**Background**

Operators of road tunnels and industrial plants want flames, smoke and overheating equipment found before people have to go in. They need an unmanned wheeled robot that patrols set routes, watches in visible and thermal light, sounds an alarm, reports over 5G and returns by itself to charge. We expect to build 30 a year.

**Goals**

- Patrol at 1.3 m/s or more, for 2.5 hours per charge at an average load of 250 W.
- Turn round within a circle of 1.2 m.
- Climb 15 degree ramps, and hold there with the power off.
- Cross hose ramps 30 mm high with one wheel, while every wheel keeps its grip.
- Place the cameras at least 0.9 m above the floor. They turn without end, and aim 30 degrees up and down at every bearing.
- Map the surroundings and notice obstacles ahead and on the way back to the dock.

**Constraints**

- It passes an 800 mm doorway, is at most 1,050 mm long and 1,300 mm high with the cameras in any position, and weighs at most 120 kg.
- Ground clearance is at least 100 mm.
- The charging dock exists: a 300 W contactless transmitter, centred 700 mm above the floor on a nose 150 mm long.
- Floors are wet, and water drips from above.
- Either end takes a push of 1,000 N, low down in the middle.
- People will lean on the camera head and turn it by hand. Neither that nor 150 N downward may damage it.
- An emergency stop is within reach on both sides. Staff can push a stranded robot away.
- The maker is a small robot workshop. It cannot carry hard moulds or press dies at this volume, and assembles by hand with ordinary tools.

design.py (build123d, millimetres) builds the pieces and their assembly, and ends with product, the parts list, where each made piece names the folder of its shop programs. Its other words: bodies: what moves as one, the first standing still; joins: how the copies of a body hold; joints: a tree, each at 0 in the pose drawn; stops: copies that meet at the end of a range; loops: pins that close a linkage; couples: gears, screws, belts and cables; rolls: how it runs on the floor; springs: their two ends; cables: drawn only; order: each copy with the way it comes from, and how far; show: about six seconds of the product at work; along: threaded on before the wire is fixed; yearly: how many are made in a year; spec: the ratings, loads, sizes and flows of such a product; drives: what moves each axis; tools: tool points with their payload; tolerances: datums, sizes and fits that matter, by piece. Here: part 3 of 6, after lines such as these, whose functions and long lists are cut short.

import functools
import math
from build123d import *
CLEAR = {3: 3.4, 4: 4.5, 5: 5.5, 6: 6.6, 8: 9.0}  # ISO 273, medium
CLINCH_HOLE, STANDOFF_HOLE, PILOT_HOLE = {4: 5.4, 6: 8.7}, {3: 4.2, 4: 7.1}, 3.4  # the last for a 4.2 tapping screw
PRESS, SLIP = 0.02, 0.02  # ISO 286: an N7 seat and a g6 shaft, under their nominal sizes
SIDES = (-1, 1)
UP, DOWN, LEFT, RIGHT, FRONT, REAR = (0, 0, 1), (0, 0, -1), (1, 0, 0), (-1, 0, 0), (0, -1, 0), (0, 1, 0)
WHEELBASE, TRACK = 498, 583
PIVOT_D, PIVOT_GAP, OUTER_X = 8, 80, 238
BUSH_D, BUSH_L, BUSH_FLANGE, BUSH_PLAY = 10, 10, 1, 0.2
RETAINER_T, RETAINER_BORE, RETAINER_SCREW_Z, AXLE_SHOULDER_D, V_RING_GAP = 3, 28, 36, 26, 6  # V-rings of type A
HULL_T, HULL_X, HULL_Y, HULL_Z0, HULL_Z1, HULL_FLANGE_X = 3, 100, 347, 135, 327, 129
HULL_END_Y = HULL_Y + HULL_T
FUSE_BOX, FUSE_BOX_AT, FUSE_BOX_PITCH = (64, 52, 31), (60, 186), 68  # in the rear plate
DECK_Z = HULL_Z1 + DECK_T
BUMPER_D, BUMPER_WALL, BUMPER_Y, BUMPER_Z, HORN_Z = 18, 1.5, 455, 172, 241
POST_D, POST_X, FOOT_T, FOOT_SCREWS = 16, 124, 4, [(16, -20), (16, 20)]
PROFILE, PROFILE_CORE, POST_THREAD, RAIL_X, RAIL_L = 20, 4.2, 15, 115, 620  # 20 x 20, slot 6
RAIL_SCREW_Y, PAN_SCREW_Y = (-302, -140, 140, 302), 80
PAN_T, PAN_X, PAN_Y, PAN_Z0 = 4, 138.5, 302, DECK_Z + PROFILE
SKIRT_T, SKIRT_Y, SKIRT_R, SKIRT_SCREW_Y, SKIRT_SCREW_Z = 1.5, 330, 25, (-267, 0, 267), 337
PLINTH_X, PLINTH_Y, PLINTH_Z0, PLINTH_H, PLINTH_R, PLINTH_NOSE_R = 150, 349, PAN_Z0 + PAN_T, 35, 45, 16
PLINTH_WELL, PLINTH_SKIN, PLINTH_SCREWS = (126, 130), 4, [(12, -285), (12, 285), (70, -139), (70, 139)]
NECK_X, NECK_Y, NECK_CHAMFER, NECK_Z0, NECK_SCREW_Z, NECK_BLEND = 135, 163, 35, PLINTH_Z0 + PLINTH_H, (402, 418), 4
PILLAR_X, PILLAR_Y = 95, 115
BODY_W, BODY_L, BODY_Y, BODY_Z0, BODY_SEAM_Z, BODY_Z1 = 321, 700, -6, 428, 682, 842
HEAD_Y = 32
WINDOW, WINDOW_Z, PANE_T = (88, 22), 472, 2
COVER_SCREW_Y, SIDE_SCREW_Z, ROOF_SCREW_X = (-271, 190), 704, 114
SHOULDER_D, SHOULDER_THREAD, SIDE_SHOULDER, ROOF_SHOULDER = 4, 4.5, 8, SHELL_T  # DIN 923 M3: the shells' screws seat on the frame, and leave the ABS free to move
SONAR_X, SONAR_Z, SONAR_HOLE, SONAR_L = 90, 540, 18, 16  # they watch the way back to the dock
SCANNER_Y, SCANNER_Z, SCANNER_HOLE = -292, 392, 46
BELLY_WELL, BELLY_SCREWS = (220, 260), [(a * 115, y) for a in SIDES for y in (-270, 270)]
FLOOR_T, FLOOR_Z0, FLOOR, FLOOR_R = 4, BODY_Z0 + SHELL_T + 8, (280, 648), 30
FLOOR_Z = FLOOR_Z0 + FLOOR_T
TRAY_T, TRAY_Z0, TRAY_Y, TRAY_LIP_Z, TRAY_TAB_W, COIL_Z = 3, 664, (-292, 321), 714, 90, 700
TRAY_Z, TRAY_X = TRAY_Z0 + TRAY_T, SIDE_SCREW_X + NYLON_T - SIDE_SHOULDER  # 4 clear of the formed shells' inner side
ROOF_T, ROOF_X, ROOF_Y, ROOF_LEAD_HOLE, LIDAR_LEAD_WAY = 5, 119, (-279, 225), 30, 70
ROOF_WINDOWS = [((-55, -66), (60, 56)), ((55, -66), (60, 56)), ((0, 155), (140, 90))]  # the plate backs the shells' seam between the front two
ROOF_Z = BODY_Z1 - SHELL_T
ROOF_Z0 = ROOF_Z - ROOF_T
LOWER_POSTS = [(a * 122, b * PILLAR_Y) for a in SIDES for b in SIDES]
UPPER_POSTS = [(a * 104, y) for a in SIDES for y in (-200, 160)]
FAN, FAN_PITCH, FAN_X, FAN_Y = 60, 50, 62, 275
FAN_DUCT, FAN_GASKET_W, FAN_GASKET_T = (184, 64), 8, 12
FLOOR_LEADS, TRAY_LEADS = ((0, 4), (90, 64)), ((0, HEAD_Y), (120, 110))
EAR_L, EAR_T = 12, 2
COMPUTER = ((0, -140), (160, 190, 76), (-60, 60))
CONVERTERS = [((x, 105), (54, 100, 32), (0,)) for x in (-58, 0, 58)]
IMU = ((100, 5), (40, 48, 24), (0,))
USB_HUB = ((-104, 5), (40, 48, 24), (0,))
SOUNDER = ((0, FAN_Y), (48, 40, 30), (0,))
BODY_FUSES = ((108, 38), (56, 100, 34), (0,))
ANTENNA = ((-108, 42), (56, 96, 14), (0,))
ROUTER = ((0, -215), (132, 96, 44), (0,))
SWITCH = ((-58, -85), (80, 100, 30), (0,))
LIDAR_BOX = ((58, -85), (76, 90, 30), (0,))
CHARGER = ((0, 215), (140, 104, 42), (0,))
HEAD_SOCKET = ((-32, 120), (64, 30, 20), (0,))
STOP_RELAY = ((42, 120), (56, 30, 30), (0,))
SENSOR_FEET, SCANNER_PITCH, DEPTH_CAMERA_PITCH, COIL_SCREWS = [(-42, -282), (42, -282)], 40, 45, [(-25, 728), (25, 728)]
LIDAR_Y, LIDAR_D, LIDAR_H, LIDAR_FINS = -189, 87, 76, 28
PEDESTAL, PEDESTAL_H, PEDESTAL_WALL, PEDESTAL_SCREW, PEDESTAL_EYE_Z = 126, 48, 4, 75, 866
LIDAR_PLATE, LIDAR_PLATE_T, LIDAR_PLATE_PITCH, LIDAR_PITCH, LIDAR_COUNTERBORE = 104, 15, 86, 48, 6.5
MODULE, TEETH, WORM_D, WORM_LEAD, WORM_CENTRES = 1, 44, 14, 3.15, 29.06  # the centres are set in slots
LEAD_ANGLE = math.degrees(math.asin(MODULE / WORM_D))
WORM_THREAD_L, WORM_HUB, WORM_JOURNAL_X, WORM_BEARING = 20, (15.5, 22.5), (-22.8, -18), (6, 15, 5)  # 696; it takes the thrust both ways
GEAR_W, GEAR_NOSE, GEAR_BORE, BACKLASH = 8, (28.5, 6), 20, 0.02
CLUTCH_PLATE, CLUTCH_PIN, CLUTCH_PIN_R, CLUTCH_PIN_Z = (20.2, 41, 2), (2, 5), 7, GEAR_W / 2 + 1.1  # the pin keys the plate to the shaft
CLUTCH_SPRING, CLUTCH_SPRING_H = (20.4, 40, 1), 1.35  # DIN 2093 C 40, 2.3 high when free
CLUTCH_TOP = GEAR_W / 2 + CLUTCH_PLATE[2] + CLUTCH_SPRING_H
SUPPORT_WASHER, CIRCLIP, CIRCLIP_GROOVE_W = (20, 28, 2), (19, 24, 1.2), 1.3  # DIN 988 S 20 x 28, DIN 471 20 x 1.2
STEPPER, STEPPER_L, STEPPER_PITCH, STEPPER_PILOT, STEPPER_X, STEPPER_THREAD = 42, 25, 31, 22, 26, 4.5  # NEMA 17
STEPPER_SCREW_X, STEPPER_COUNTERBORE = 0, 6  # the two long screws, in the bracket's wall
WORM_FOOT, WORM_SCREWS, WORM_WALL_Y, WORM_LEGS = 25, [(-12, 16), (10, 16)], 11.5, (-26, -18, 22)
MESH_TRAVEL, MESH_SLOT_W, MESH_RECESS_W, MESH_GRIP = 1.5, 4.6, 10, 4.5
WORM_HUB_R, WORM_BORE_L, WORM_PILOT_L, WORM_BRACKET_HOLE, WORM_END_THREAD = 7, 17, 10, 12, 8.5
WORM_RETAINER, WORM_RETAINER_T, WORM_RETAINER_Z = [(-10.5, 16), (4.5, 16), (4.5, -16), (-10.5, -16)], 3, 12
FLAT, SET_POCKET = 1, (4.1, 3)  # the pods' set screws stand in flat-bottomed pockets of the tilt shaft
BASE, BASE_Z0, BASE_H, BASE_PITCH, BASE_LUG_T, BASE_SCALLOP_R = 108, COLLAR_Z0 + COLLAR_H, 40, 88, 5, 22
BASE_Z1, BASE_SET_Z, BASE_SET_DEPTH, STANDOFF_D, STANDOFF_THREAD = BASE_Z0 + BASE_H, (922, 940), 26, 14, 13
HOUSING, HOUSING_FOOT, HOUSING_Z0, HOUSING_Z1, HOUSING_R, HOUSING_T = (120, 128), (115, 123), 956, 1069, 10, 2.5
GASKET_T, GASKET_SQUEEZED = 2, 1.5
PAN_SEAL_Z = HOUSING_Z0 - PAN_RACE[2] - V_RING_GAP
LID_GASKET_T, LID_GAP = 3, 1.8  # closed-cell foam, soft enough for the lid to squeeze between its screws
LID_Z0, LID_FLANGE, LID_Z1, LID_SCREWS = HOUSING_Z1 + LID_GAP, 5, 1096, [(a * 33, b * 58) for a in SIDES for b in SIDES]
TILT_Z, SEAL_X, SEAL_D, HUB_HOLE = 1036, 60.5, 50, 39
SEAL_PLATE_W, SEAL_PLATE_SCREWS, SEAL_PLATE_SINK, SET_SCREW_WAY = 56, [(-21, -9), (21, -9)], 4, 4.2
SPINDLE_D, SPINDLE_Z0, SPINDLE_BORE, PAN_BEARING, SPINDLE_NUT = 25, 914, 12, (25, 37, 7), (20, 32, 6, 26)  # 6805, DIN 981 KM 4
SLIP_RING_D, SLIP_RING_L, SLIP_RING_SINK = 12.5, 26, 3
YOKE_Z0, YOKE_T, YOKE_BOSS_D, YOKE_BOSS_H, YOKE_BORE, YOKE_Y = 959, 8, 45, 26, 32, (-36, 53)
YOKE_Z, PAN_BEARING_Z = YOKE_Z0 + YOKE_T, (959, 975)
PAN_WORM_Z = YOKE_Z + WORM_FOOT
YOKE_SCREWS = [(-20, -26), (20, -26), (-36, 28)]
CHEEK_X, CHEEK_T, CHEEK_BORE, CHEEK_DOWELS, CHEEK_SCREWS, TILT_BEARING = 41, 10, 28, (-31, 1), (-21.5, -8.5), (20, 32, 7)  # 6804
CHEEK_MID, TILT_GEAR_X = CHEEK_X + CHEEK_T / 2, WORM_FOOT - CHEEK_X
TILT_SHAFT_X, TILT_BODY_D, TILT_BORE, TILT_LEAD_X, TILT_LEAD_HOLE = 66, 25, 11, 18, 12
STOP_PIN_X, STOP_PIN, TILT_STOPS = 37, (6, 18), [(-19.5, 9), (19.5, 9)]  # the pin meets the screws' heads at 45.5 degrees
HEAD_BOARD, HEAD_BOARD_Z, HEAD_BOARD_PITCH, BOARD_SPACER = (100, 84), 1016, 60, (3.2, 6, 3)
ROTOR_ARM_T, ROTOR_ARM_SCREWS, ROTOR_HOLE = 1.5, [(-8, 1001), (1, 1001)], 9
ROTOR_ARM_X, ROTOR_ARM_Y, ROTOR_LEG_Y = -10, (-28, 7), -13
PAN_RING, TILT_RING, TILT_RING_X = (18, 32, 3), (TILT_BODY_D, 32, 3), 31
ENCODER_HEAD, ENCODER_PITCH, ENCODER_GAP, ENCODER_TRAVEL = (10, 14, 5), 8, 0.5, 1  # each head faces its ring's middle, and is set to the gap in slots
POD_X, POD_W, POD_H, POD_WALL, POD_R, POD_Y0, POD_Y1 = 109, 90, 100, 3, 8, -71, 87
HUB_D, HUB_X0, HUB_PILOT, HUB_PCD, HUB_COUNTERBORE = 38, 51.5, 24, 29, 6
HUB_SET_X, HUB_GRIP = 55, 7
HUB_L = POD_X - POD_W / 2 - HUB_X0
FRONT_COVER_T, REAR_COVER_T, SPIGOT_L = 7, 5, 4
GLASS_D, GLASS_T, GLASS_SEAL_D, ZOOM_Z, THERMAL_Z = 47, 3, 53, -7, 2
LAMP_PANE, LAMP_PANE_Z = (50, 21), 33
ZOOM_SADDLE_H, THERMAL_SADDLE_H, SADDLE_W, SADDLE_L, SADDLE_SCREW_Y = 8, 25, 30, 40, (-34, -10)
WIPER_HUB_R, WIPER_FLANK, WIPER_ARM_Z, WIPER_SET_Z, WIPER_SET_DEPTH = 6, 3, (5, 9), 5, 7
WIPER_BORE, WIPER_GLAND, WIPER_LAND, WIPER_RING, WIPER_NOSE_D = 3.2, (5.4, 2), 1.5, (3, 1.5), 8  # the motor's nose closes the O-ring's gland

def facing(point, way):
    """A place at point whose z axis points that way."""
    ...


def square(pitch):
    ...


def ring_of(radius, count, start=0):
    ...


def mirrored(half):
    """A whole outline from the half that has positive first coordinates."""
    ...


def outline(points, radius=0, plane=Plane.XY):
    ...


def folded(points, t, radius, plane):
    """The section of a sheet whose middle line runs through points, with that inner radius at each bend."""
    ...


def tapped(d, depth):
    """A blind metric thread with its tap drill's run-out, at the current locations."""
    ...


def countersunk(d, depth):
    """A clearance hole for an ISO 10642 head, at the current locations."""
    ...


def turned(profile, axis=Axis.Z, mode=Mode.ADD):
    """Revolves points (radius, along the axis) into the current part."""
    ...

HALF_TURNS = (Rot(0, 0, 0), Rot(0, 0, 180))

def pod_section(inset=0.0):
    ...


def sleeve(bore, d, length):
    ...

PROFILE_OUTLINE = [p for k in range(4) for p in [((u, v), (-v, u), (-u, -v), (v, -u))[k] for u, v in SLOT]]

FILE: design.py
def profile(length, thread=0):
    with BuildPart() as bar:
        extrude(outline(PROFILE_OUTLINE), length)
        Hole(PROFILE_CORE / 2)
        if thread:
            with Locations(facing((0, 0, 0), DOWN), (0, 0, length)):
                Hole(2.5, thread)
    return bar.part


def make_rail():
    return profile(RAIL_L)


def make_lower_post():
    return profile(TRAY_Z0 - FLOOR_Z, POST_THREAD)


def make_upper_post():
    return profile(ROOF_Z0 - TRAY_Z, POST_THREAD)


def make_t_nut():
    """The rail's face is z = 0, the slot runs along y."""
    with BuildPart() as nut:
        extrude(outline(mirrored([(2.95, -0.4), (2.95, -1.8), (5.2, -1.8), (5.2, -3.2), (3.4, -5)]), plane=Plane.XZ), 5, both=True)
        Hole(2.5)
    return nut.part


def make_base_pan():
    x, z = PAN_X - PAN_T / 2, PAN_Z0 + PAN_T / 2
    with BuildPart() as pan:
        extrude(folded(mirrored([(x, DECK_Z + 1), (x, z)]), PAN_T, PAN_T, Plane.XZ), PAN_Y, both=True)
        with BuildSketch(Plane.XY.offset(PAN_Z0)):
            RectangleRounded(110, 170, 15)
            with Locations(*[(0, s * 212) for s in SIDES]):
                RectangleRounded(170, 104, 15)
            with Locations(*[(a * x, b * y) for a, b in square(2) for x, y in ((RAIL_X, PAN_SCREW_Y), (PILLAR_X, PILLAR_Y))]):
                Circle(CLEAR[5] / 2)
            with Locations(*[(s * x, y) for s in SIDES for x, y in PLINTH_SCREWS]):
                Circle(CLEAR[4] / 2)
        extrude(amount=PAN_T, mode=Mode.SUBTRACT)
        with Locations(*[facing((s * PAN_X, y, SKIRT_SCREW_Z), (s, 0, 0)) for s in SIDES for y in SKIRT_SCREW_Y]):
            Hole(2, PAN_T)
    return pan.part


def make_pillar():
    length = FLOOR_Z0 - PLINTH_Z0
    with BuildPart() as pillar:
        Box(PROFILE, PROFILE, length, align=(Align.CENTER, Align.CENTER, Align.MIN))
        with Locations(facing((0, 0, 0), DOWN), (0, 0, length)):
            tapped(5, 14)
        with Locations(*[facing((PROFILE / 2, 0, z - PLINTH_Z0), LEFT) for z in NECK_SCREW_Z]):
            Hole(2, PROFILE)
    return pillar.part


def unit_screws(*units):
    return [(x + dx, y + s * (size[1] + EAR_L) / 2) for (x, y), size, across in units for dx in across for s in SIDES]


FLOOR_UNITS = {"Computer": COMPUTER, **{f"Converter {volts} V": unit for volts, unit in zip((19, 12, 24), CONVERTERS)}, "Inertial unit": IMU, "USB hub": USB_HUB, "Sounder": SOUNDER}
TRAY_UNITS = {"Body fuses": BODY_FUSES, "Antenna": ANTENNA, "Router": ROUTER, "Network switch": SWITCH, "Lidar interface": LIDAR_BOX, "Charger": CHARGER, "Head socket": HEAD_SOCKET, "Stop relay": STOP_RELAY}
FAN_SCREWS = [(a * FAN_X + s * FAN_PITCH / 2, FAN_Y + s * FAN_PITCH / 2) for a in SIDES for s in SIDES]
PILLARS = [(a * PILLAR_X, b * PILLAR_Y) for a, b in square(2)]


def drilled_out(*groups):
    """Takes round holes, each group a diameter and its places, out of the current sketch."""
    for d, places in groups:
        with Locations(*places):
            Circle(d / 2, mode=Mode.SUBTRACT)


def make_floor_plate():
    with BuildPart() as plate:
        with BuildSketch(Plane.XY.offset(FLOOR_Z0)):
            with Locations((0, BODY_Y)):
                RectangleRounded(*FLOOR, FLOOR_R)
            for place, size in (FLOOR_LEADS, ((0, SCANNER_Y), (54, 54)), (COMPUTER[0], (120, 120))):
                with Locations(place):
                    RectangleRounded(*size, 4, mode=Mode.SUBTRACT)
            drilled_out((CLEAR[5], [*PILLARS, *LOWER_POSTS]), (CLINCH_HOLE[4], unit_screws(*FLOOR_UNITS.values())), (STANDOFF_HOLE[4], BELLY_SCREWS), (4, [*FAN_SCREWS, *SENSOR_FEET]),
                        (FAN - 4, [(s * FAN_X, FAN_Y) for s in SIDES]), (30, [SOUNDER[0]]))
        extrude(amount=FLOOR_T)
    return plate.part


def make_fan_gasket():
    """It leads the fans' air to the belly's slots."""
    with BuildPart() as gasket:
        with BuildSketch():
            RectangleRounded(FAN_DUCT[0] + 2 * FAN_GASKET_W, FAN_DUCT[1] + 2 * FAN_GASKET_W, FAN_GASKET_W + 3)
            RectangleRounded(*FAN_DUCT, 3, mode=Mode.SUBTRACT)
        extrude(amount=FAN_GASKET_T)
    return gasket.part


def make_tray():
    x, z, back = TRAY_X - TRAY_T / 2, TRAY_Z0 + TRAY_T / 2, TRAY_Y[1] - TRAY_T / 2
    with BuildPart() as tray:
        extrude(folded(mirrored([(x, TRAY_LIP_Z), (x, z)]), TRAY_T, TRAY_T, Plane.XZ.offset(-TRAY_Y[0])), back - 30 - TRAY_Y[0], dir=REAR)
        extrude(folded([(back - 31, z), (back, z), (back, COIL_SCREWS[0][1] + 12)], TRAY_T, TRAY_T, Plane.YZ), TRAY_TAB_W / 2, both=True)
        with BuildSketch(Plane.XY.offset(TRAY_Z0)):
            with Locations(TRAY_LEADS[0]):
                RectangleRounded(*TRAY_LEADS[1], 12)
            with Locations(*LOWER_POSTS, *UPPER_POSTS):
                Circle(CLEAR[5] / 2)
            with Locations(*unit_screws(*TRAY_UNITS.values())):
                Circle(CLINCH_HOLE[4] / 2)
        extrude(amount=TRAY_T, mode=Mode.SUBTRACT)
        with Locations(*[facing((s * TRAY_X, y, SIDE_SCREW_Z), (s, 0, 0)) for s in SIDES for y in COVER_SCREW_Y]):
            Hole(1.5, TRAY_T)
        with Locations(*[facing((x, TRAY_Y[1], z), REAR) for x, z in COIL_SCREWS]):
            Hole(CLEAR[4] / 2, TRAY_T)
    return tray.part


STANDOFFS = [(x, HEAD_Y + y) for x, y in square(BASE_PITCH)]

LIDAR_PLATE_SCREWS = [(x, LIDAR_Y + y) for x, y in square(LIDAR_PLATE_PITCH)]
PEDESTAL_SCREWS = [(x, LIDAR_Y + y) for x, y in square(2 * PEDESTAL_SCREW)]
ROOF_SCREWS = [(s * ROOF_SCREW_X, y) for s in SIDES for y in COVER_SCREW_Y]


def make_roof_plate():
    with BuildPart() as plate:
        with BuildSketch(Plane.XY.offset(ROOF_Z0)):
            with Locations((0, sum(ROOF_Y) / 2)):
                RectangleRounded(2 * ROOF_X, ROOF_Y[1] - ROOF_Y[0], 8)
            for place, size in ROOF_WINDOWS:
                with Locations(place):
                    RectangleRounded(*size, 12, mode=Mode.SUBTRACT)
            drilled_out((CLEAR[6], STANDOFFS), (5, PEDESTAL_SCREWS), (3, ROOF_SCREWS), (ROOF_LEAD_HOLE, [(0, HEAD_Y)]), (LIDAR_LEAD_WAY, [(0, LIDAR_Y)]))
        extrude(amount=ROOF_T)
        with Locations(*[(x, y, ROOF_Z) for x, y in UPPER_POSTS]):
            countersunk(5, ROOF_T)
    return plate.part


def make_head_standoff():
    length = BASE_Z0 - ROOF_Z
    with BuildPart() as standoff:
        Cylinder(STANDOFF_D / 2, length, align=(Align.CENTER, Align.CENTER, Align.MIN))
        chamfer(standoff.edges().filter_by(GeomType.CIRCLE), 0.5)
        with Locations(facing((0, 0, 0), DOWN), (0, 0, length)):
            tapped(6, STANDOFF_THREAD)
    return standoff.part


SCANNER_TOP, SENSOR_WALL_Y, DEPTH_CAMERA_SCREW_Z = SCANNER_Z + 70, SCANNER_Y - 29.5, WINDOW_Z + 2
SCANNER_SCREWS = [(s * SCANNER_PITCH / 2, SCANNER_Y + s * 12) for s in SIDES]


def make_sensor_bracket():
    with BuildPart() as bracket:
        hat = [(28, FLOOR_Z), (50, FLOOR_Z), (50, FLOOR_Z + 4), (32, FLOOR_Z + 4), (32, SCANNER_TOP + 4), (0, SCANNER_TOP + 4), (0, SCANNER_TOP), (28, SCANNER_TOP)]
        for s in SIDES:
            extrude(outline([(s * x, z) for x, z in hat], plane=Plane.XZ.offset(-SENSOR_WALL_Y)), 54, dir=REAR)
        with Locations((0, SENSOR_WALL_Y, FLOOR_Z)):
            Box(64, 4, WINDOW_Z + 10 - FLOOR_Z, align=(Align.CENTER, Align.MIN, Align.MIN))
        with Locations(*[(x, y, FLOOR_Z + 4) for x, y in SENSOR_FEET]):
            Hole(CLEAR[4] / 2, 4)
        with Locations(*[(x, y, SCANNER_TOP + 4) for x, y in SCANNER_SCREWS], *[facing((s * DEPTH_CAMERA_PITCH / 2, SENSOR_WALL_Y + 4, DEPTH_CAMERA_SCREW_Z), REAR) for s in SIDES]):
            Hole(CLEAR[3] / 2, 4)
    return bracket.part


# Bought equipment of the body

SOCKET_H = 8


def make_unit(unit, sockets, fins=False):
    """A cased unit with a screw ear at each end and plugs on top."""
    _, (w, l, h), across = unit
    with BuildPart() as case:
        with BuildSketch():
            RectangleRounded(w, l + 2 * EAR_L, 4)
            drilled_out((CLEAR[4], unit_screws(((0, 0), (w, l, h), across))))
        extrude(amount=EAR_T)
        with BuildSketch():
            RectangleRounded(w, l, 4)
        extrude(amount=h)
        if fins:
            with Locations((0, -12, h)), GridLocations(9, 0, int(w // 9) - 1, 1):
                Box(5, l - 40, h / 3, mode=Mode.SUBTRACT)
        with Locations(*[(x, y, h + SOCKET_H / 2) for x, y in sockets]):
            Box(14, 10, SOCKET_H)
    return case.part


def make_fan():
    with BuildPart() as fan:
        with BuildSketch():
            RectangleRounded(FAN, FAN, 4)
            Circle(FAN / 2 - 2, mode=Mode.SUBTRACT)
            drilled_out((CLEAR[4], square(FAN_PITCH)))
        extrude(amount=25)
        with Locations((0, 0, 11)):
            Cylinder(12, 22)
        with Locations((0, 0, 1.5)):
            Box(FAN - 2, 3, 3)
        with Locations(*[Rot(0, 0, k * 360 / 7) * Pos(18.5, 0, 13) * Rot(40, 0, 0) for k in range(7)]):
            Box(15, 14, 1)
    return fan.part


def make_scanner():
    with BuildPart() as scanner:
        turned([(0, SCANNER_Z), (16, SCANNER_Z), (18, SCANNER_Z + 2), (20.5, SCANNER_Z + 32), (22, SCANNER_Z + 32), (22, SCANNER_Z + 41), (0, SCANNER_Z + 41)])
        with BuildSketch(Plane.XY.offset(SCANNER_Z + 41)):
            RectangleRounded(50, 50, 4)
        extrude(amount=29)
        with Locations(*[(x, y - SCANNER_Y, SCANNER_TOP) for x, y in SCANNER_SCREWS]):
            Hole(1.5, 6)
    return scanner.part


def make_depth_camera():
    """Its back is y = 0."""
    with BuildPart() as camera:
        with BuildSketch(Plane.XZ):
            SlotOverall(90, 25)
        extrude(amount=24)
        with Locations(*[facing((x, -24, 0), FRONT) for x in (-30, -10, 18, 32)]):
            Hole(4.5, 1.5)
        with Locations(*[facing((s * DEPTH_CAMERA_PITCH / 2, 0, DEPTH_CAMERA_SCREW_Z - WINDOW_Z), REAR) for s in SIDES]):
            Hole(1.5, 6)
    return camera.part


def make_charging_coil():
    """Its back is y = 0."""
    with BuildPart() as coil:
        with BuildSketch(Plane.XZ):
            Circle(50)
        extrude(amount=-14)
        with Locations(*[facing((x, 0, z - COIL_Z), FRONT) for x, z in COIL_SCREWS]):
            Hole(2, 8)
    return coil.part


def make_antenna_socket():
    with BuildPart() as socket:
        with BuildSketch():
            RegularPolygon(4.6, 6)
        extrude(amount=2)
        turned([(0, -10), (3, -10), (3, 9), (2, 9), (2, 5), (0, 5)])
    return socket.part


def make_flame_sensor():
    with BuildPart() as sensor:
        turned([(0, -24), (8, -24), (8, -4), (5.95, -4), (5.95, -1.5), (0, -0.5)])
    return sensor.part


def make_ultrasonic_sensor():
    """Its flange lies on z = 0."""
    r = SONAR_HOLE / 2 - 0.1
    with BuildPart() as sensor:
        turned([(0, -SONAR_L), (r, -SONAR_L), (r, 0), (r + 2.5, 0), (r + 2, 1.5), (r - 1, 1.5), (r - 1, 1), (0, 1)])
    return sensor.part


# Pan and tilt drives

PAN_NUT_Z, GEAR_SEAT_R = PAN_WORM_Z + CLUTCH_TOP, (GEAR_BORE - SLIP) / 2
PAN_RING_Z = round(PAN_NUT_Z + SPINDLE_NUT[2] + 0.25, 1)  # the nut is set until the wheel slips at its torque, and then takes thread lock
SPINDLE_Z, SPINDLE_THREAD_Z = (SPINDLE_Z0, PAN_RING_Z + PAN_RING[2]), PAN_WORM_Z + CLUTCH_PIN_Z + CLUTCH_PIN[0] / 2 + 0.1
SLIP_RING_Z, SLIP_RING_SEAT = SPINDLE_Z[1] - SLIP_RING_SINK - SLIP_RING_L, SLIP_RING_D + 0.1
SPINDLE_FLAT = (BASE_SET_Z[0] - 5, BASE_SET_Z[1] + 5)
SPINDLE_SLIP_R, SPINDLE_SEAT_Z, PAN_RING_R = (SPINDLE_D - SLIP) / 2, PAN_BEARING_Z[1] + PAN_BEARING[2] - 0.5, (PAN_RING[0] - 2 * SLIP) / 2
SPINDLE_STUB = [(SPINDLE_SLIP_R - 1, SPINDLE_Z0), (SPINDLE_SLIP_R, SPINDLE_Z0 + 1), (SPINDLE_SLIP_R, PAN_SEAL_Z), (GEAR_NOSE[0] / 2, PAN_SEAL_Z)]
SPINDLE_TOP = [(GEAR_NOSE[0] / 2, YOKE_Z0), (SPINDLE_D / 2, YOKE_Z0), (SPINDLE_D / 2, SPINDLE_SEAT_Z - 0.5), (SPINDLE_D / 2 - 0.5, SPINDLE_SEAT_Z), (GEAR_SEAT_R, SPINDLE_SEAT_Z),
               (GEAR_SEAT_R, PAN_RING_Z - 0.5), (GEAR_SEAT_R - 0.5, PAN_RING_Z), (PAN_RING_R, PAN_RING_Z), (PAN_RING_R, SPINDLE_Z[1] - 0.3), (PAN_RING_R - 0.3, SPINDLE_Z[1])]
PAN_SPACERS = {"inner": (25.1, 28.5, 9), "outer": (33, 36.8, 9)}


def make_pan_spindle():
    low, high = SPINDLE_FLAT
    with BuildPart() as spindle:
        turned([(0, SPINDLE_Z0), *SPINDLE_STUB, *SPINDLE_TOP, (0, SPINDLE_Z[1])])
        with Locations((0, 0, SPINDLE_Z[1])):
            CounterBoreHole(SPINDLE_BORE / 2, SLIP_RING_SEAT / 2, SPINDLE_Z[1] - SLIP_RING_Z, SPINDLE_Z[1] - SPINDLE_Z0)
        with Locations((0, SPINDLE_D / 2 - FLAT, low)):
            Box(SPINDLE_D, 4, high - low, align=(Align.CENTER, Align.MIN, Align.MIN), mode=Mode.SUBTRACT)
        with Locations(facing((0, GEAR_BORE / 2, PAN_WORM_Z + CLUTCH_PIN_Z), REAR)):
            Hole(CLUTCH_PIN[0] / 2, GEAR_BORE / 2)
    return spindle.part


def make_spindle_spacer():
    return sleeve(*PAN_SPACERS["inner"])


def make_yoke_spacer():
    return sleeve(*PAN_SPACERS["outer"])


def mesh_slots(plane, places, t):
    """Recessed slots along the plane's y, in which a worm bracket is slid into mesh; the plane is the bracket's seat and looks into the plate."""
    for width, z in ((MESH_SLOT_W, 0), (MESH_RECESS_W, MESH_GRIP)):
        with BuildSketch(plane.offset(z)) as slots:
            with Locations(*places):
                SlotCenterToCenter(MESH_TRAVEL, width, rotation=90)
        extrude(slots.sketch, t - z, mode=Mode.SUBTRACT)


def make_yoke_plate():
    with BuildPart() as plate:
        with BuildSketch(Plane.XY.offset(YOKE_Z0)):
            with Locations((0, sum(YOKE_Y) / 2)):
                RectangleRounded(2 * (CHEEK_X + CHEEK_T), YOKE_Y[1] - YOKE_Y[0], 4)
            drilled_out((3, YOKE_SCREWS), (4 - PRESS, [(s * CHEEK_MID, y) for s in SIDES for y in CHEEK_DOWELS]))
        extrude(amount=YOKE_T)
        with Locations((0, 0, YOKE_Z0)):
            Cylinder(YOKE_BOSS_D / 2, YOKE_BOSS_H, align=(Align.CENTER, Align.CENTER, Align.MIN))
        with Locations(facing((0, 0, YOKE_Z0), DOWN)):
            CounterBoreHole(YOKE_BORE / 2, (PAN_BEARING[1] - PRESS) / 2, PAN_BEARING_Z[1] + PAN_BEARING[2] - YOKE_Z0, YOKE_BOSS_H)
            CounterSinkHole(10, PAN_BEARING[1] / 2 + 0.5, 10, 90)
        with Locations(*[facing((s * CHEEK_MID, y, YOKE_Z0), DOWN) for s in SIDES for y in CHEEK_SCREWS]):
            countersunk(4, YOKE_T)
        mesh_slots(Plane((0, WORM_CENTRES, YOKE_Z), x_dir=RIGHT, z_dir=DOWN), [(-x, y) for x, y in WORM_SCREWS], YOKE_T)
    return plate.part


BOARD_SCREW_Z = [HEAD_BOARD_Z + s * HEAD_BOARD_PITCH / 2 for s in SIDES]
TILT_WORM_Z = TILT_Z + WORM_CENTRES


def cheek(side, crown):
    """A side plate of the yoke, with the tilt bearing's seat open inward."""
    front = YOKE_Y[0]
    with BuildSketch(Plane.YZ.offset(side * CHEEK_MID)) as plate:
        Polygon((front, YOKE_Z), (6, YOKE_Z), (6, TILT_Z - 20.5), (26, TILT_Z - 17), *crown, align=None)
        fillet([v for v in plate.vertices() if v.Y > YOKE_Z + 1], 4.5)
    extrude(plate.sketch, CHEEK_T / 2, both=True)
    with Locations(facing((side * CHEEK_X, 0, TILT_Z), (-side, 0, 0))):
        CounterBoreHole(CHEEK_BORE / 2, (TILT_BEARING[1] - PRESS) / 2, TILT_BEARING[2], CHEEK_T)
        CounterSinkHole(10, TILT_BEARING[1] / 2 + 0.5, 7, 90)
    with Locations(*[facing((side * CHEEK_MID, y, YOKE_Z), DOWN) for y in CHEEK_SCREWS]):
        tapped(4, 10)
    with Locations(*[facing((side * CHEEK_MID, y, YOKE_Z), DOWN) for y in CHEEK_DOWELS]):
        Hole(2, 10)
    with Locations(*[facing((side * CHEEK_MID, front, z), FRONT) for z in BOARD_SCREW_Z]):
        tapped(3, 9)
    with Locations(*[facing((side * CHEEK_X, y, TILT_Z + z), (-side, 0, 0)) for y, z in SEAL_PLATE_SCREWS]):
        CounterBoreHole(CLEAR[3] / 2, HUB_COUNTERBORE / 2, SEAL_PLATE_SINK, CHEEK_T)


def make_left_cheek():
    with BuildPart() as plate:
        cheek(1, [(26, TILT_Z + 14), (14, TILT_Z + 24), (YOKE_Y[0], TILT_Z + 24)])
        with Locations(Plane.YZ.offset(CHEEK_X + CHEEK_T)):
            with Locations(*[(y, TILT_Z + z) for y, z in TILT_STOPS]):
                Hole(2.5, CHEEK_T)
            with Locations(*ROTOR_ARM_SCREWS):
                Hole(1.5, CHEEK_T)
    return plate.part


def make_right_cheek():
    with BuildPart() as plate:
        cheek(-1, [(26, TILT_WORM_Z + 24), (-22, TILT_WORM_Z + 24), (YOKE_Y[0], TILT_Z + 24)])
        mesh_slots(Plane((-CHEEK_X, 0, TILT_WORM_Z), x_dir=FRONT, z_dir=RIGHT), [(-x, y) for x, y in WORM_SCREWS], CHEEK_T)
    return plate.part


WORM_SEAT_D = WORM_BEARING[1] - PRESS / 2  # K7


def make_worm_bracket():
    """The worm's axis is x, the motor toward +x, the wheel toward -y."""
    far, inner, near = WORM_LEGS
    half = STEPPER / 2
    with BuildPart() as bracket:
        with BuildSketch(Plane.XY.offset(-WORM_FOOT)) as plan:
            Polygon((far, -11), (inner, -11), (inner, WORM_WALL_Y), (near, WORM_WALL_Y), (near, -half), (STEPPER_X, -half), (STEPPER_X, half), (far, half), align=None)
            fillet([v for v in plan.vertices() if v.Y == WORM_WALL_Y], 5.5)
        extrude(amount=WORM_FOOT + half)
        with Locations(Plane.YZ.offset(STEPPER_X)):
            Hole(STEPPER_PILOT / 2, WORM_PILOT_L)
            Hole(WORM_SEAT_D / 2, STEPPER_X - inner + WORM_BEARING[2])
            Hole(WORM_BRACKET_HOLE / 2)
            with Locations(*square(STEPPER_PITCH)):
                Hole(CLEAR[3] / 2)
        with Locations(*[facing((far, STEPPER_PITCH / 2, s * STEPPER_PITCH / 2), RIGHT) for s in SIDES]):
            Hole(STEPPER_COUNTERBORE / 2, STEPPER_SCREW_X - far)
        with Locations(*[facing((far, 0, s * WORM_RETAINER_Z), RIGHT) for s in SIDES]):
            Hole(CLEAR[3] / 2, inner - far)
        with Locations(*[facing((x, y, -WORM_FOOT), DOWN) for x, y in WORM_SCREWS]):
            tapped(4, 8)
    return bracket.part


def make_worm_retainer():
    """A horseshoe that clamps the bearing's outer ring into its seat."""
    with BuildPart() as retainer:
        with BuildSketch():
            add(outline(WORM_RETAINER, 3))
            drilled_out((WORM_BRACKET_HOLE, [(0, 0)]), (3, [(0, s * WORM_RETAINER_Z) for s in SIDES]))
        extrude(amount=WORM_RETAINER_T)
    return retainer.part


WORM_ROOT, WORM_TIP, WORM_SET_X = WORM_D / 2 - 1.25 * MODULE, WORM_D / 2 + MODULE, sum(WORM_HUB) / 2
WORM_GROOVE = WORM_LEAD / 2 - 2.5 * MODULE * math.tan(math.radians(20)) + 0.02  # its width at the root
WORM_NECK = WORM_ROOT - 0.25
WORM_BEVEL = WORM_TIP - WORM_NECK  # both ends are bevelled to below the root, so the thread runs out without a feather edge
WORM_JOURNAL = [(2.7, WORM_JOURNAL_X[0]), (3, WORM_JOURNAL_X[0] + 0.3), (3, WORM_JOURNAL_X[1]), (4.25, WORM_JOURNAL_X[1]), (4.25, -WORM_THREAD_L / 2)]


def make_worm():
    """Right-handed, one start; a tooth stands at x = 0 toward -y."""
    half, (hub0, hub1) = WORM_THREAD_L / 2, WORM_HUB
    flare = (WORM_TIP + 0.3 - WORM_ROOT) * math.tan(math.radians(20))
    groove = outline([(WORM_ROOT, -WORM_GROOVE / 2), (WORM_TIP + 0.3, -WORM_GROOVE / 2 - flare), (WORM_TIP + 0.3, WORM_GROOVE / 2 + flare), (WORM_ROOT, WORM_GROOVE / 2)], plane=Plane.XZ)
    turn = Solid.sweep(groove, Wire([Edge.make_helix(WORM_LEAD, WORM_LEAD, WORM_D / 2)]), is_frenet=True).transform_shape(Plane((0, 0, 0), x_dir=REAR, z_dir=LEFT).reverse_transform)
    with BuildPart() as worm:
        turned([(0, -half), (WORM_NECK, -half), (WORM_TIP, WORM_BEVEL - half), (WORM_TIP, half - WORM_BEVEL), (WORM_NECK, half), (0, half)], Axis.X)
        for k in range(-4, 4):
            add(Pos(k * WORM_LEAD, 0, 0) * turn, mode=Mode.SUBTRACT, clean=False)
        turned([(0, WORM_JOURNAL_X[0]), *WORM_JOURNAL, (WORM_NECK, -half), (WORM_NECK, hub0), (WORM_HUB_R, hub0), (WORM_HUB_R, hub1), (0, hub1)], Axis.X)
        with Locations(Plane.YZ.offset(hub1)):
            Hole(2.5, WORM_BORE_L)
        with Locations(facing((WORM_JOURNAL_X[0], 0, 0), RIGHT)):
            tapped(3, WORM_END_THREAD)
        with Locations((WORM_SET_X, 0, WORM_HUB_R)):
            Hole(1.5, WORM_HUB_R)
    return worm.part


def make_worm_wheel():
    """A helical wheel about z, with its teeth amid z = 0 and a gap on each axis; the clutch grips its top and its nose."""
    slant = math.cos(math.radians(LEAD_ANGLE))
    pitch_r, angle = MODULE * TEETH / 2 / slant, math.atan(math.tan(math.radians(20)) / slant)
    base_r, root_r, tip_r = pitch_r * math.cos(angle), pitch_r - 1.25 * MODULE, pitch_r + MODULE
    involute = lambda a: math.tan(a) - a
    half_tooth = lambda r: math.pi / 2 / TEETH - BACKLASH / 2 / pitch_r + involute(angle) - involute(math.acos(min(1, base_r / r)))
    polar = lambda r, a: (r * math.cos(a), r * math.sin(a))
    twist = math.degrees(GEAR_W * math.tan(math.radians(LEAD_ANGLE)) / pitch_r)
    faces = []
    for s in SIDES:
        edges = []
        for k in range(TEETH):
            middle = (k + 0.5) * 2 * math.pi / TEETH + s * math.radians(twist) / 2
            up, down = ([polar(r, middle + way * half_tooth(r)) for r in (root_r, pitch_r, tip_r)] for way in (-1, 1))
            edges += [Edge.make_three_point_arc(*up), Edge.make_line(up[2], down[2]), Edge.make_three_point_arc(*down[::-1]),
                      Edge.make_line(down[0], polar(root_r, middle + 2 * math.pi / TEETH - half_tooth(root_r)))]
        faces.append(Pos(0, 0, s * GEAR_W / 2) * Face(Wire(edges)))
    nose_d, nose_l = GEAR_NOSE
    with BuildPart() as wheel:
        loft(faces, ruled=True)
        turned([(0, -GEAR_W / 2 - nose_l), (nose_d / 2, -GEAR_W / 2 - nose_l), (nose_d / 2, 0), (0, 0)])
        with Locations(facing((0, 0, -GEAR_W / 2 - nose_l), DOWN)):
            CounterSinkHole(GEAR_BORE / 2, GEAR_BORE / 2 + 0.4, None, 90)
    return wheel.part


def make_clutch_plate():
    """Its notch, toward +y, takes the shaft's pin."""
    bore, d, t = CLUTCH_PLATE
    with BuildPart() as plate:
        with BuildSketch():
            Circle(d / 2)
            Circle(bore / 2, mode=Mode.SUBTRACT)
            RectangleRounded(CLUTCH_PIN[0] + 0.3, CLUTCH_PIN_R + CLUTCH_PIN[1] + 0.5, 0.3, align=(Align.CENTER, Align.MIN), mode=Mode.SUBTRACT)
        extrude(amount=t)
    return plate.part


def make_stepper():
    """In the worm bracket's frame."""
    with BuildPart() as motor:
        with BuildSketch(Plane.YZ.offset(STEPPER_X)):
            chamfer(Rectangle(STEPPER, STEPPER).vertices(), 3)
        extrude(amount=STEPPER_L)
        turned([(0, STEPPER_X - 2), (STEPPER_PILOT / 2 - 0.015, STEPPER_X - 2), (STEPPER_PILOT / 2 - 0.015, STEPPER_X), (0, STEPPER_X)], Axis.X)
        with Locations((STEPPER_X + 8, 0, STEPPER / 2 + 2)):
            Box(8, 16, 4)
        with Locations(facing((STEPPER_X - 2, 0, 0), RIGHT)):
            Hole(2.53, STEPPER_L - 2)
        with Locations(*[facing((STEPPER_X, y, z), RIGHT) for y, z in square(STEPPER_PITCH)]):
            Hole(1.5, STEPPER_THREAD)
    return motor.part


def make_stepper_shaft():
    with BuildPart() as shaft:
        turned([(0, STEPPER_X - 20), (2.5, STEPPER_X - 20), (2.5, STEPPER_X + STEPPER_L - 4), (0, STEPPER_X + STEPPER_L - 4)], Axis.X)
        with Locations((STEPPER_X - 12, 0, 3)):
            Box(16, 5, 2, mode=Mode.SUBTRACT)
    return shaft.part


TILT_SEAT_R, TILT_END_R, TILT_BODY_R = TILT_BEARING[0] / 2, (TILT_BEARING[0] - SLIP) / 2, (TILT_BODY_D - SLIP) / 2
TILT_SHOULDER_X, CIRCLIP_X = TILT_GEAR_X + GEAR_W / 2 + GEAR_NOSE[1], TILT_GEAR_X - CLUTCH_TOP - SUPPORT_WASHER[2] - CIRCLIP[2]
TILT_SHAFT_LEFT = [(TILT_END_R - 0.5, TILT_SHAFT_X), (TILT_END_R, TILT_SHAFT_X - 0.5), (TILT_END_R, CHEEK_X + CHEEK_T), (TILT_SEAT_R, CHEEK_X + CHEEK_T - 1), (TILT_SEAT_R, CHEEK_X), (11.75, CHEEK_X),
                   (TILT_BODY_R, CHEEK_X - 0.75), (TILT_BODY_R, TILT_SHOULDER_X)]
TILT_SHAFT_RIGHT = [(TILT_END_R - 0.5, -TILT_SHAFT_X), (TILT_END_R, 0.5 - TILT_SHAFT_X), (TILT_END_R, TILT_SHOULDER_X)]  # the wheel and its clutch slide on from this end
TILT_SPACER = (20.1, 23.5, round(CHEEK_X + CIRCLIP_X - 0.05, 1))


def make_tilt_shaft():
    with BuildPart() as shaft:
        turned([(TILT_BORE / 2, TILT_SHAFT_X), *TILT_SHAFT_LEFT, *TILT_SHAFT_RIGHT[::-1], (TILT_BORE / 2, -TILT_SHAFT_X)], Axis.X)
        turned([(CIRCLIP[0] / 2, CIRCLIP_X), (GEAR_BORE, CIRCLIP_X), (GEAR_BORE, CIRCLIP_X + CIRCLIP_GROOVE_W), (CIRCLIP[0] / 2, CIRCLIP_X + CIRCLIP_GROOVE_W)], Axis.X, Mode.SUBTRACT)
        with Locations(*[(s * HUB_SET_X, 0, TILT_SEAT_R) for s in SIDES]):
            Hole(SET_POCKET[0] / 2, SET_POCKET[1])
        for x, d in ((TILT_LEAD_X, TILT_LEAD_HOLE), (STOP_PIN_X, STOP_PIN[0] - PRESS), (TILT_GEAR_X - CLUTCH_PIN_Z, CLUTCH_PIN[0])):
            with Locations((x, 0, TILT_BODY_D / 2)):
                Hole(d / 2, TILT_BODY_D / 2)
    return shaft.part


def make_tilt_spacer():
    """It lies between the circlip and the right bearing."""
    return sleeve(*TILT_SPACER)


def make_lead_bush():
    """Its flange lies on z = 0."""
    r = TILT_LEAD_HOLE / 2
    with BuildPart() as bush:
        turned([(r - 1, -6), (r - 0.3, -6), (r - 0.03, -5), (r - 0.03, 0), (r + 1, 0), (r + 1, 1.5), (r - 0.5, 1.5), (r - 1, 1)])
    return bush.part


HUB_OUTSIDE = [(HUB_D / 2, 0), (HUB_PILOT / 2 - 0.05, 0), (HUB_PILOT / 2 - 0.05, POD_WALL - 0.5), (HUB_PILOT / 2 - 0.55, POD_WALL)]


def make_pod_hub():
    """Its axis is z, the pod's wall z = 0; the set screw lies toward +y."""
    with BuildPart() as hub:
        turned([(TILT_SEAT_R, -HUB_L), (HUB_D / 2, -HUB_L), *HUB_OUTSIDE, (TILT_SEAT_R, POD_WALL)])
        with Locations(*[facing((x, y, -HUB_L), DOWN) for x, y in ring_of(HUB_PCD / 2, 4, 45)]):
            CounterBoreHole(CLEAR[3] / 2, HUB_COUNTERBORE / 2, HUB_L - HUB_GRIP, HUB_L)
        with Locations(facing((0, HUB_D / 2, HUB_SET_X - HUB_X0 - HUB_L), REAR)):
            Hole(2, HUB_D / 2)
    return hub.part


ROTOR_ARM_Z, READER_Y = PAN_RING_Z + (PAN_RING[2] + ENCODER_HEAD[2]) / 2, -(PAN_RING[1] + ENCODER_HEAD[0]) / 2 - ENCODER_GAP
ROTOR_TOP, READER_TAB_X = ROTOR_ARM_Z + 1, TILT_RING_X - ENCODER_HEAD[2] / 2
READERS = {"pan": Location(Plane((0, READER_Y, ROTOR_ARM_Z), x_dir=FRONT, z_dir=DOWN)), "tilt": Location(Plane((READER_TAB_X, READER_Y, TILT_Z), x_dir=FRONT, z_dir=LEFT))}
READER_SCREWS = [(0, s * ENCODER_PITCH / 2) for s in SIDES]


def make_rotor_arm():
    """It carries both encoders' heads, and turns the slip ring's rotor through a grommet, in which that floats."""
    t, (front, rear), z = ROTOR_ARM_T, ROTOR_ARM_Y, ROTOR_ARM_Z + ROTOR_ARM_T / 2
    leg, tab = CHEEK_X - t / 2, READER_TAB_X - t / 2
    with BuildPart() as arm:
        with Locations((ROTOR_ARM_X, front, ROTOR_ARM_Z)):
            Box(tab - 3 * t - ROTOR_ARM_X, rear - front, t, align=Align.MIN)
        extrude(folded([(0, z), (leg, z), (leg, ROTOR_ARM_SCREWS[0][1] - 5)], t, t, Plane.XZ.offset(-ROTOR_LEG_Y)), rear - ROTOR_LEG_Y, dir=REAR)
        extrude(folded([(0, z), (tab, z), (tab, TILT_Z + ENCODER_HEAD[1] / 2 + 1)], t, t, Plane.XZ.offset(-front)), READER_Y + ENCODER_HEAD[0] / 2 - front, dir=REAR)
        with Locations((0, 0, ROTOR_ARM_Z + t)):
            Hole(ROTOR_HOLE / 2, t)
        with Locations(Plane.YZ.offset(CHEEK_X)), Locations(*ROTOR_ARM_SCREWS):
            Hole(CLEAR[3] / 2, t)
        for reader in READERS.values():
            with BuildSketch(Plane(reader)):
                with Locations(*READER_SCREWS):
                    SlotCenterToCenter(ENCODER_TRAVEL, CLEAR[3])
            extrude(amount=-t, mode=Mode.SUBTRACT)
    return arm.part


def make_encoder_head():
    """It stands on z = 0 and reads the ring that lies toward -x."""
    with BuildPart() as reader:
        Box(*ENCODER_HEAD, align=(Align.CENTER, Align.CENTER, Align.MIN))
        with Locations(*READER_SCREWS):
            Hole(1.5)
    return reader.part


def make_slip_ring_stator():
    with BuildPart() as stator:
        with Locations((0, 0, SLIP_RING_Z + SLIP_RING_L)):
            Cylinder(SLIP_RING_D / 2, SLIP_RING_L, align=(Align.CENTER, Align.CENTER, Align.MAX))
            Hole(3.03, SLIP_RING_L - 4)
    return stator.part


def make_slip_ring_rotor():
    """Its wires leave its upper end, 13 under the tilt shaft."""
    with BuildPart() as rotor:
        turned([(0, SLIP_RING_Z + 4), (3, SLIP_RING_Z + 4), (3, ROTOR_TOP), (0, ROTOR_TOP)])
    return rotor.part


def make_head_board():
    with BuildPart() as board:
        with BuildSketch():
            RectangleRounded(*HEAD_BOARD, 2)
            with GridLocations(2 * CHEEK_MID, HEAD_BOARD_PITCH, 2, 2):
                Circle(1.6, mode=Mode.SUBTRACT)
        extrude(amount=1.6)
    return board.part


def make_lid_gasket():
    with BuildPart() as gasket:
        with BuildSketch():
            RectangleRounded(HOUSING[0] + 1.6, HOUSING[1] + 1.6, HOUSING_R + 0.8)
            RectangleRounded(HOUSING[0] - 2 * HOUSING_T, HOUSING[1] - 2 * HOUSING_T, HOUSING_R - HOUSING_T, mode=Mode.SUBTRACT)
            with Locations(*LID_SCREWS):
                Circle(4.5)
            drilled_out((CLEAR[3], LID_SCREWS))
        extrude(amount=LID_GASKET_T)
    return gasket.part


# Inside the pods


def make_pod_gasket():
    with BuildPart() as gasket:
        with BuildSketch():
            pod_section()
            RectangleRounded(POD_W - 2 * POD_WALL - 0.3, POD_H - 2 * POD_WALL - 0.3, POD_R - POD_WALL - 0.15, mode=Mode.SUBTRACT)
        extrude(amount=-GASKET_T)
    return gasket.part


def make_window_seal():
    return sleeve(GLASS_D, GLASS_SEAL_D, GLASS_T)


def make_round_window():
    with BuildPart() as glass:
        Cylinder(GLASS_D / 2, GLASS_T, align=(Align.CENTER, Align.CENTER, Align.MIN))
    return glass.part


def make_lamp_pane():
    with BuildPart() as pane:
        with BuildSketch():
            RectangleRounded(*LAMP_PANE, 7)
        extrude(amount=GLASS_T)
    return pane.part


def make_infrared_lamp():
    """Its front is z = 0."""
    with BuildPart() as lamp:
        with BuildSketch():
            RectangleRounded(LAMP_PANE[0] - 5.2, LAMP_PANE[1] - 5.2, 4.4)
        extrude(amount=-10)
        with Locations(*[(s * 15, 0) for s in SIDES]):
            Hole(5, 3)
    return lamp.part


def make_lamp_lens():
    with BuildPart() as lens:
        turned([(0, -3), (5, -3), (5, -1.5), (3, -0.3), (0, 0)])
    return lens.part


def saddle(height):
    with BuildPart() as bar:
        Box(SADDLE_W, SADDLE_L, height, align=(Align.CENTER, Align.CENTER, Align.MIN))
        with Locations(*[(0, y - sum(SADDLE_SCREW_Y) / 2, height) for y in SADDLE_SCREW_Y]):
            Hole(CLEAR[4] / 2)
    return bar.part


def make_zoom_saddle():
    return saddle(ZOOM_SADDLE_H)


def make_thermal_saddle():
    return saddle(THERMAL_SADDLE_H)


def camera(lens_z, saddle_h, width, top, y0, y1):
    base = POD_WALL - POD_H / 2 + saddle_h
    with BuildPart() as block:
        with Locations((0, (y0 + y1) / 2, (base + top) / 2)):
            Box(width, y1 - y0, top - base)
        with Locations(facing((0, y0, lens_z), FRONT)):
            Cylinder(22, y0 - POD_Y0 - 4, align=(Align.CENTER, Align.CENTER, Align.MIN))
        with Locations(facing((0, POD_Y0 + 4, lens_z), FRONT)):
            CounterSinkHole(10, 19, 7, 120)
        with Locations((0, y1 + 3, lens_z)):
            Box(22, 6, 10)
        with Locations(*[facing((0, y, base), DOWN) for y in SADDLE_SCREW_Y]):
            Hole(2, 9)
    return block.part


ZOOM_BACK_Y, THERMAL_BACK_Y = 26, 4


def make_zoom_camera():
    return camera(ZOOM_Z, ZOOM_SADDLE_H, 50, 21, -62, ZOOM_BACK_Y)


def make_thermal_camera():
    return camera(THERMAL_Z, THERMAL_SADDLE_H, 46, 26, -44, THERMAL_BACK_Y)


def make_wiper_motor():
    """The cover's face is z = 0."""
    back, nose, r = FRONT_COVER_T + SPIGOT_L, WIPER_LAND + WIPER_GLAND[1], WIPER_NOSE_D / 2 - 0.03
    with BuildPart() as motor:
        turned([(0, -back - 36), (6, -back - 36), (6, -back), (r, -back), (r, -nose), (1.53, -nose), (1.53, -back - 8), (0, -back - 8)])
    return motor.part


def make_wiper_shaft():
    with BuildPart() as shaft:
        turned([(0, -FRONT_COVER_T - SPIGOT_L - 8), (1.49, -FRONT_COVER_T - SPIGOT_L - 8), (1.49, 9), (0, 9)])
        with Locations((0, -2, WIPER_SET_Z)):
            Box(4, 2, 9, mode=Mode.SUBTRACT)
    return shaft.part


# Standard parts


def hex_socket(flats, top, depth):
    with BuildSketch(Plane.XY.offset(top)) as socket:
        RegularPolygon(flats / 2, 6, major_radius=False)
    extrude(socket.sketch, -depth, mode=Mode.SUBTRACT)


def shank(d, length):
    return [(0, -length), (0.38 * d, -length), (d / 2, 0.12 * d - length), (d / 2, 0)]


@functools.cache
def make_cap_screw(d, length):
    head = {3: 5.5, 4: 7, 5: 8.5, 6: 10}[d] / 2
    with BuildPart() as screw:
        turned([*shank(d, length), (head, 0), (head, 0.9 * d), (head - 0.08 * d, d), (0, d)])
        hex_socket({3: 2.5, 4: 3, 5: 4, 6: 5}[d], d, 0.55 * d)
    return screw.part


@functools.cache
def make_button_screw(d, length):
    head, high = 0.95 * d, 0.55 * d
    with BuildPart() as screw:
        turned([*shank(d, length), (head, 0), (head, 0.15 * high), (0.8 * head, 0.6 * high), (0.45 * head, high), (0, high)])
        hex_socket({3: 2, 4: 2.5, 5: 3}[d], high, 0.6 * high)
    return screw.part


@functools.cache
def make_sunk_screw(d, length):
    with BuildPart() as screw:
        turned([*shank(d, length)[:3], (d / 2, -0.62 * d), (1.12 * d, 0), (0, 0)])
        hex_socket({3: 2, 4: 2.5, 5: 3}[d], 0, 0.44 * d)
    return screw.part


@functools.cache
def make_set_screw(d, length):
    with BuildPart() as screw:
        turned([*shank(d, length), (0, 0)])
        hex_socket(d / 2, 0, 0.39 * length)
    return screw.part


def make_hex_bolt(d, length):
    with BuildPart() as bolt:
        turned([*shank(d, length), (0, 0)])
        with BuildSketch():
            RegularPolygon(6.5, 6, major_radius=False)
        extrude(amount=5.3)
    return bolt.part


def make_tapping_screw(length):
    with BuildPart() as screw:
        turned([(0, -length), (0.4, -length), (2.1, 3.4 - length), (2.1, 0), (4, 0), (4, 2), (2.6, 3.5), (0, 3.5)])
    return screw.part


def make_shoulder_screw(length):
    """ISO 7379, 8 mm with an M6 thread."""
    with BuildPart() as screw:
        turned([*shank(6, length + 11)[:3], (3, -length), (3.99, -length), (3.99, 0), (6.5, 0), (6.5, 5), (6, 5.5), (0, 5.5)])
        hex_socket(4, 5.5, 3.3)
    return screw.part

def make_cover_screw(length):
    """DIN 923, a 4 mm shoulder with an M3 thread."""
    r = (SHOULDER_D - SLIP) / 2
    with BuildPart() as screw:
        turned([*shank(3, length + SHOULDER_THREAD)[:3], (1.5, -length), (r, -length), (r, 0), (3.5, 0), (3.5, 1.4), (3.1, 1.8), (0, 1.8)])
        with Locations((0, 0, 1.8)):
            Box(8, 0.8, 1.8, mode=Mode.SUBTRACT)
    return screw.part


def make_nut(d, flats, high, insert=0):
    with BuildPart() as nut:
        with BuildSketch():
            RegularPolygon(flats / 2, 6, major_radius=False)
        extrude(amount=high)
        if insert:
            turned([(0, high), (0.47 * flats, high), (0.4 * flats, high + insert), (0, high + insert)])
        Hole(d / 2)
    return nut.part


def make_slotted_nut(d, outside, high, face):
    with BuildPart() as nut:
        turned([(d / 2, 0), (face / 2, 0), (outside / 2, 1.5), (outside / 2, high), (d / 2, high)])
        with PolarLocations(outside / 2, 4):
            Box(4, 4, 3 * high, mode=Mode.SUBTRACT)
    return nut.part


def make_disc_spring():  # drawn as fitted, pressed through three quarters of its travel; its rounded bearing edges are flats
    (bore, d, t), rise, edge = CLUTCH_SPRING, CLUTCH_SPRING_H - CLUTCH_SPRING[2], 1
    with BuildPart() as spring:
        turned([(bore / 2, rise), (d / 2 - edge, 0), (d / 2, 0), (d / 2, t), (bore / 2 + edge, rise + t), (bore / 2, rise + t)])
    return spring.part


def make_circlip():  # its taper is left out
    bore, d, t = CIRCLIP
    lugs = [(s * 3, d / 2 - 0.5) for s in SIDES]
    with BuildPart() as clip:
        with BuildSketch():
            Circle(d / 2)
            with Locations(*lugs):
                Circle(2.2)
            Rectangle(1.5, d, align=(Align.CENTER, Align.MIN), mode=Mode.SUBTRACT)
            drilled_out((bore, [(0, 0)]), (2, lugs))
        extrude(amount=t)
    return clip.part


def make_o_ring(bore, cord):
    with BuildPart() as ring:
        Torus((bore + cord) / 2, cord / 2)
    return ring.part


def make_clinch_nut(d, outside, high):
    with BuildPart() as nut:
        turned([(d / 2, -0.9), (CLINCH_HOLE[d] / 2, -0.9), (CLINCH_HOLE[d] / 2, 0), (outside / 2, 0), (outside / 2, high), (d / 2, high)])
    return nut.part


def make_clinch_stud(d, length):  # its head is pressed flush into the sheet and left out
    with BuildPart() as stud:
        turned([(0, 0), *((r, -z) for r, z in reversed(shank(d, length)))])
    return stud.part


def make_insert(d, length):
    with BuildPart() as insert:
        turned([(d / 2, -length), (d / 2 + 0.5, -length), (d / 2 + 0.5, 0), (d / 2, 0)])
    return insert.part


def make_bush():
    """Its flange lies on z = 0."""
    with BuildPart() as bush:
        turned([(PIVOT_D / 2 + 0.02, BUSH_FLANGE - BUSH_L), (BUSH_D / 2 + 0.02, BUSH_FLANGE - BUSH_L), (BUSH_D / 2 + 0.02, 0), (7.5, 0), (7.5, BUSH_FLANGE), (PIVOT_D / 2 + 0.02, BUSH_FLANGE)])
    return bush.part


def make_dowel(d, length):
    with BuildPart() as dowel:
        Cylinder(d / 2, length, align=(Align.CENTER, Align.CENTER, Align.MIN))
        chamfer(dowel.edges().filter_by(GeomType.CIRCLE), 0.4)
    return dowel.part


def make_spring_pin(d, length):  # drawn closed, as fitted; free, it is 0.3 wider
    return sleeve(0.6 * d, d + 2 * PRESS, length)


def make_standoff(d, length):
    return sleeve(d, STANDOFF_HOLE[d], length)


def make_tie_rod(length):
    with BuildPart() as rod:
        turned([*shank(4, length), (0, 0)])
    return rod.part


def make_v_ring(shaft):  # drawn as fitted; free, it is 7.5 wide
    """Type A, with a body 4.7 wide and 4 high. Its back is z = 0; it is stretched onto the shaft, and its lip presses on the face opposite."""
    bore, r, width = 0.978 * shaft / 2, shaft / 2, V_RING_GAP + 0.25
    with BuildPart() as ring:
        turned([(bore, 0), (r + 4, 0), (r + 4, 3), (r + 1.6, 3.6), (r + 4.4, width - 0.7), (r + 4, width), (bore, 4.7)])
    return ring.part


def make_inner_ring(bore, outside, width):
    r, rim = bore / 2, (bore + 0.32 * (outside - bore)) / 2
    with BuildPart() as ring:
        turned([(r + 0.3, 0), (rim, 0), (rim, width), (r + 0.3, width), (r, width - 0.3), (r, 0.3)])
    return ring.part


def make_outer_ring(bore, outside, width):
    r, rim = (bore + 0.32 * (outside - bore) + 0.1) / 2, outside / 2
    with BuildPart() as ring:
        turned([(r, 0), (rim - 0.3, 0), (rim, 0.3), (rim, width - 0.3), (rim - 0.3, width), (r, width)])
    return ring.part


# Where each copy goes, on which body, and in which order
# Screws in metal threads take thread lock, but for those through ABS; only the most loaded ones say so in their names

PLACES, BODIES, JOINS, ORDER = {}, {"frame": []}, [], []
JOINTS, LOOPS, STOPS, SPRINGS, COUPLES, DRIVES = [], [], [], [], [], []
HERE = Location()


def point(place, at=(0, 0, 0)):
    return [round(v, 4) for v in (place * Pos(*at)).position]


def heading(place, way=UP):
    return [round(v, 6) + 0.0 for v in (place * Pos(*way)).position - place.position]


def copy_at(piece, place, body="frame"):
    PLACES.setdefault(piece, []).append(place)
    name = f"{piece}-{len(PLACES[piece])}"
    BODIES.setdefault(body, []).append(name)
    return name


def put(steps, names, *moves, frame=HERE):
    """One step of the order; the moves lead from the place outward, in that frame."""
    moves = [heading(frame, move) for move in moves]
    step = {"put": list(names)}
    if len(moves) == 1:
        travel = math.hypot(*moves[0])
        step.update({"from": [round(v / travel, 6) for v in moves[0]], "travel": round(travel, 1)})
    elif moves:
        step["path"] = moves
    steps.append(step)


def fit(steps, piece, place, *moves, body="frame", join=None):
    """One copy, with its moves in its own frame; join is the copy that holds it, and how."""
    name = copy_at(piece, place, body)
    put(steps, [name], *moves, frame=place)
    if join:
        JOINS.append([name, *join])
    return name


def fit_all(steps, piece, places, travel=40, body="frame", join=None):
    """Copies that come in along their own z axes; those that come the same way share a step."""
    ways, names = {}, []
    for place in places:
        names.append(copy_at(piece, place, body))
        ways.setdefault(tuple(heading(place, (0, 0, travel))), []).append(names[-1])
        if join:
            JOINS.append([names[-1], *join])
    for way, together in ways.items():
        put(steps, together, way)
    return names


def fit_group(steps, title, group, *moves, frame=HERE):
    steps.append({"group": title, "steps": group})
    put(steps, ["@" + title], *moves, frame=frame)


def fit_bearing(steps, size, place, travel, shaft_body, seat_body, seat):
    rings = [copy_at(f"Bearing {size} inner ring", place, shaft_body), copy_at(f"Bearing {size} outer ring", place, seat_body)]
    put(steps, rings, (0, 0, travel), frame=place)
    JOINS.append([rings[1], seat, "press"])
    return rings[0]


def joint(name, on, moves, place, axis=UP, kind="hinge", **more):
    JOINTS.append({"name": name, "type": kind, "on": on, "moves": moves, "at": point(place), "axis": heading(place, axis), **more})


def loop(first, second, place, axis):
    LOOPS.append({"between": [first, second], "at": point(place), "axis": heading(place, axis)})


def on_level(points, z, way=UP, frame=HERE):
    return [frame * facing((x, y, z), way) for x, y in points]


def side_face(x, y, z):
    """A place on a side, looking outward, with its y axis up."""
    out = math.copysign(1, x)
    return Location(Plane((x, y, z), x_dir=(0, out, 0), z_dir=(out, 0, 0)))


# The hull: MIG welded, then coated

INNER_WALL_X, HULL, END_PLATES = HULL_X - HULL_T, [], []
FUSE_BOX_PLACE, FUSE_BOX_SCREWS = Location(Plane((FUSE_BOX_AT[0], HULL_END_Y, FUSE_BOX_AT[1]), x_dir=RIGHT, z_dir=REAR)), [(0, s * FUSE_BOX_PITCH / 2) for s in SIDES]
FOOT_HOLES = [(s * (POST_X + x), BUMPER_Z + z) for s in SIDES for x, z in FOOT_SCREWS]
CORNERS, DRIVE_PLATES = {"front right": (-1, -1), "front left": (1, -1), "rear right": (-1, 1), "rear left": (1, 1)}, {}


def corner_frame(corner):
    """Its x axis points outward along the axle, from the robot's middle."""
    a, b = CORNERS[corner]
    return Pos(0, b * WHEELBASE / 2, 0) * HALF_TURNS[a < 0]


HULL += [fit(ORDER, "Hull half", HALF_TURNS[0]), fit(ORDER, "Hull half", HALF_TURNS[1], (40, 0, 0))]
JOINS.append([*HULL, "weld"])
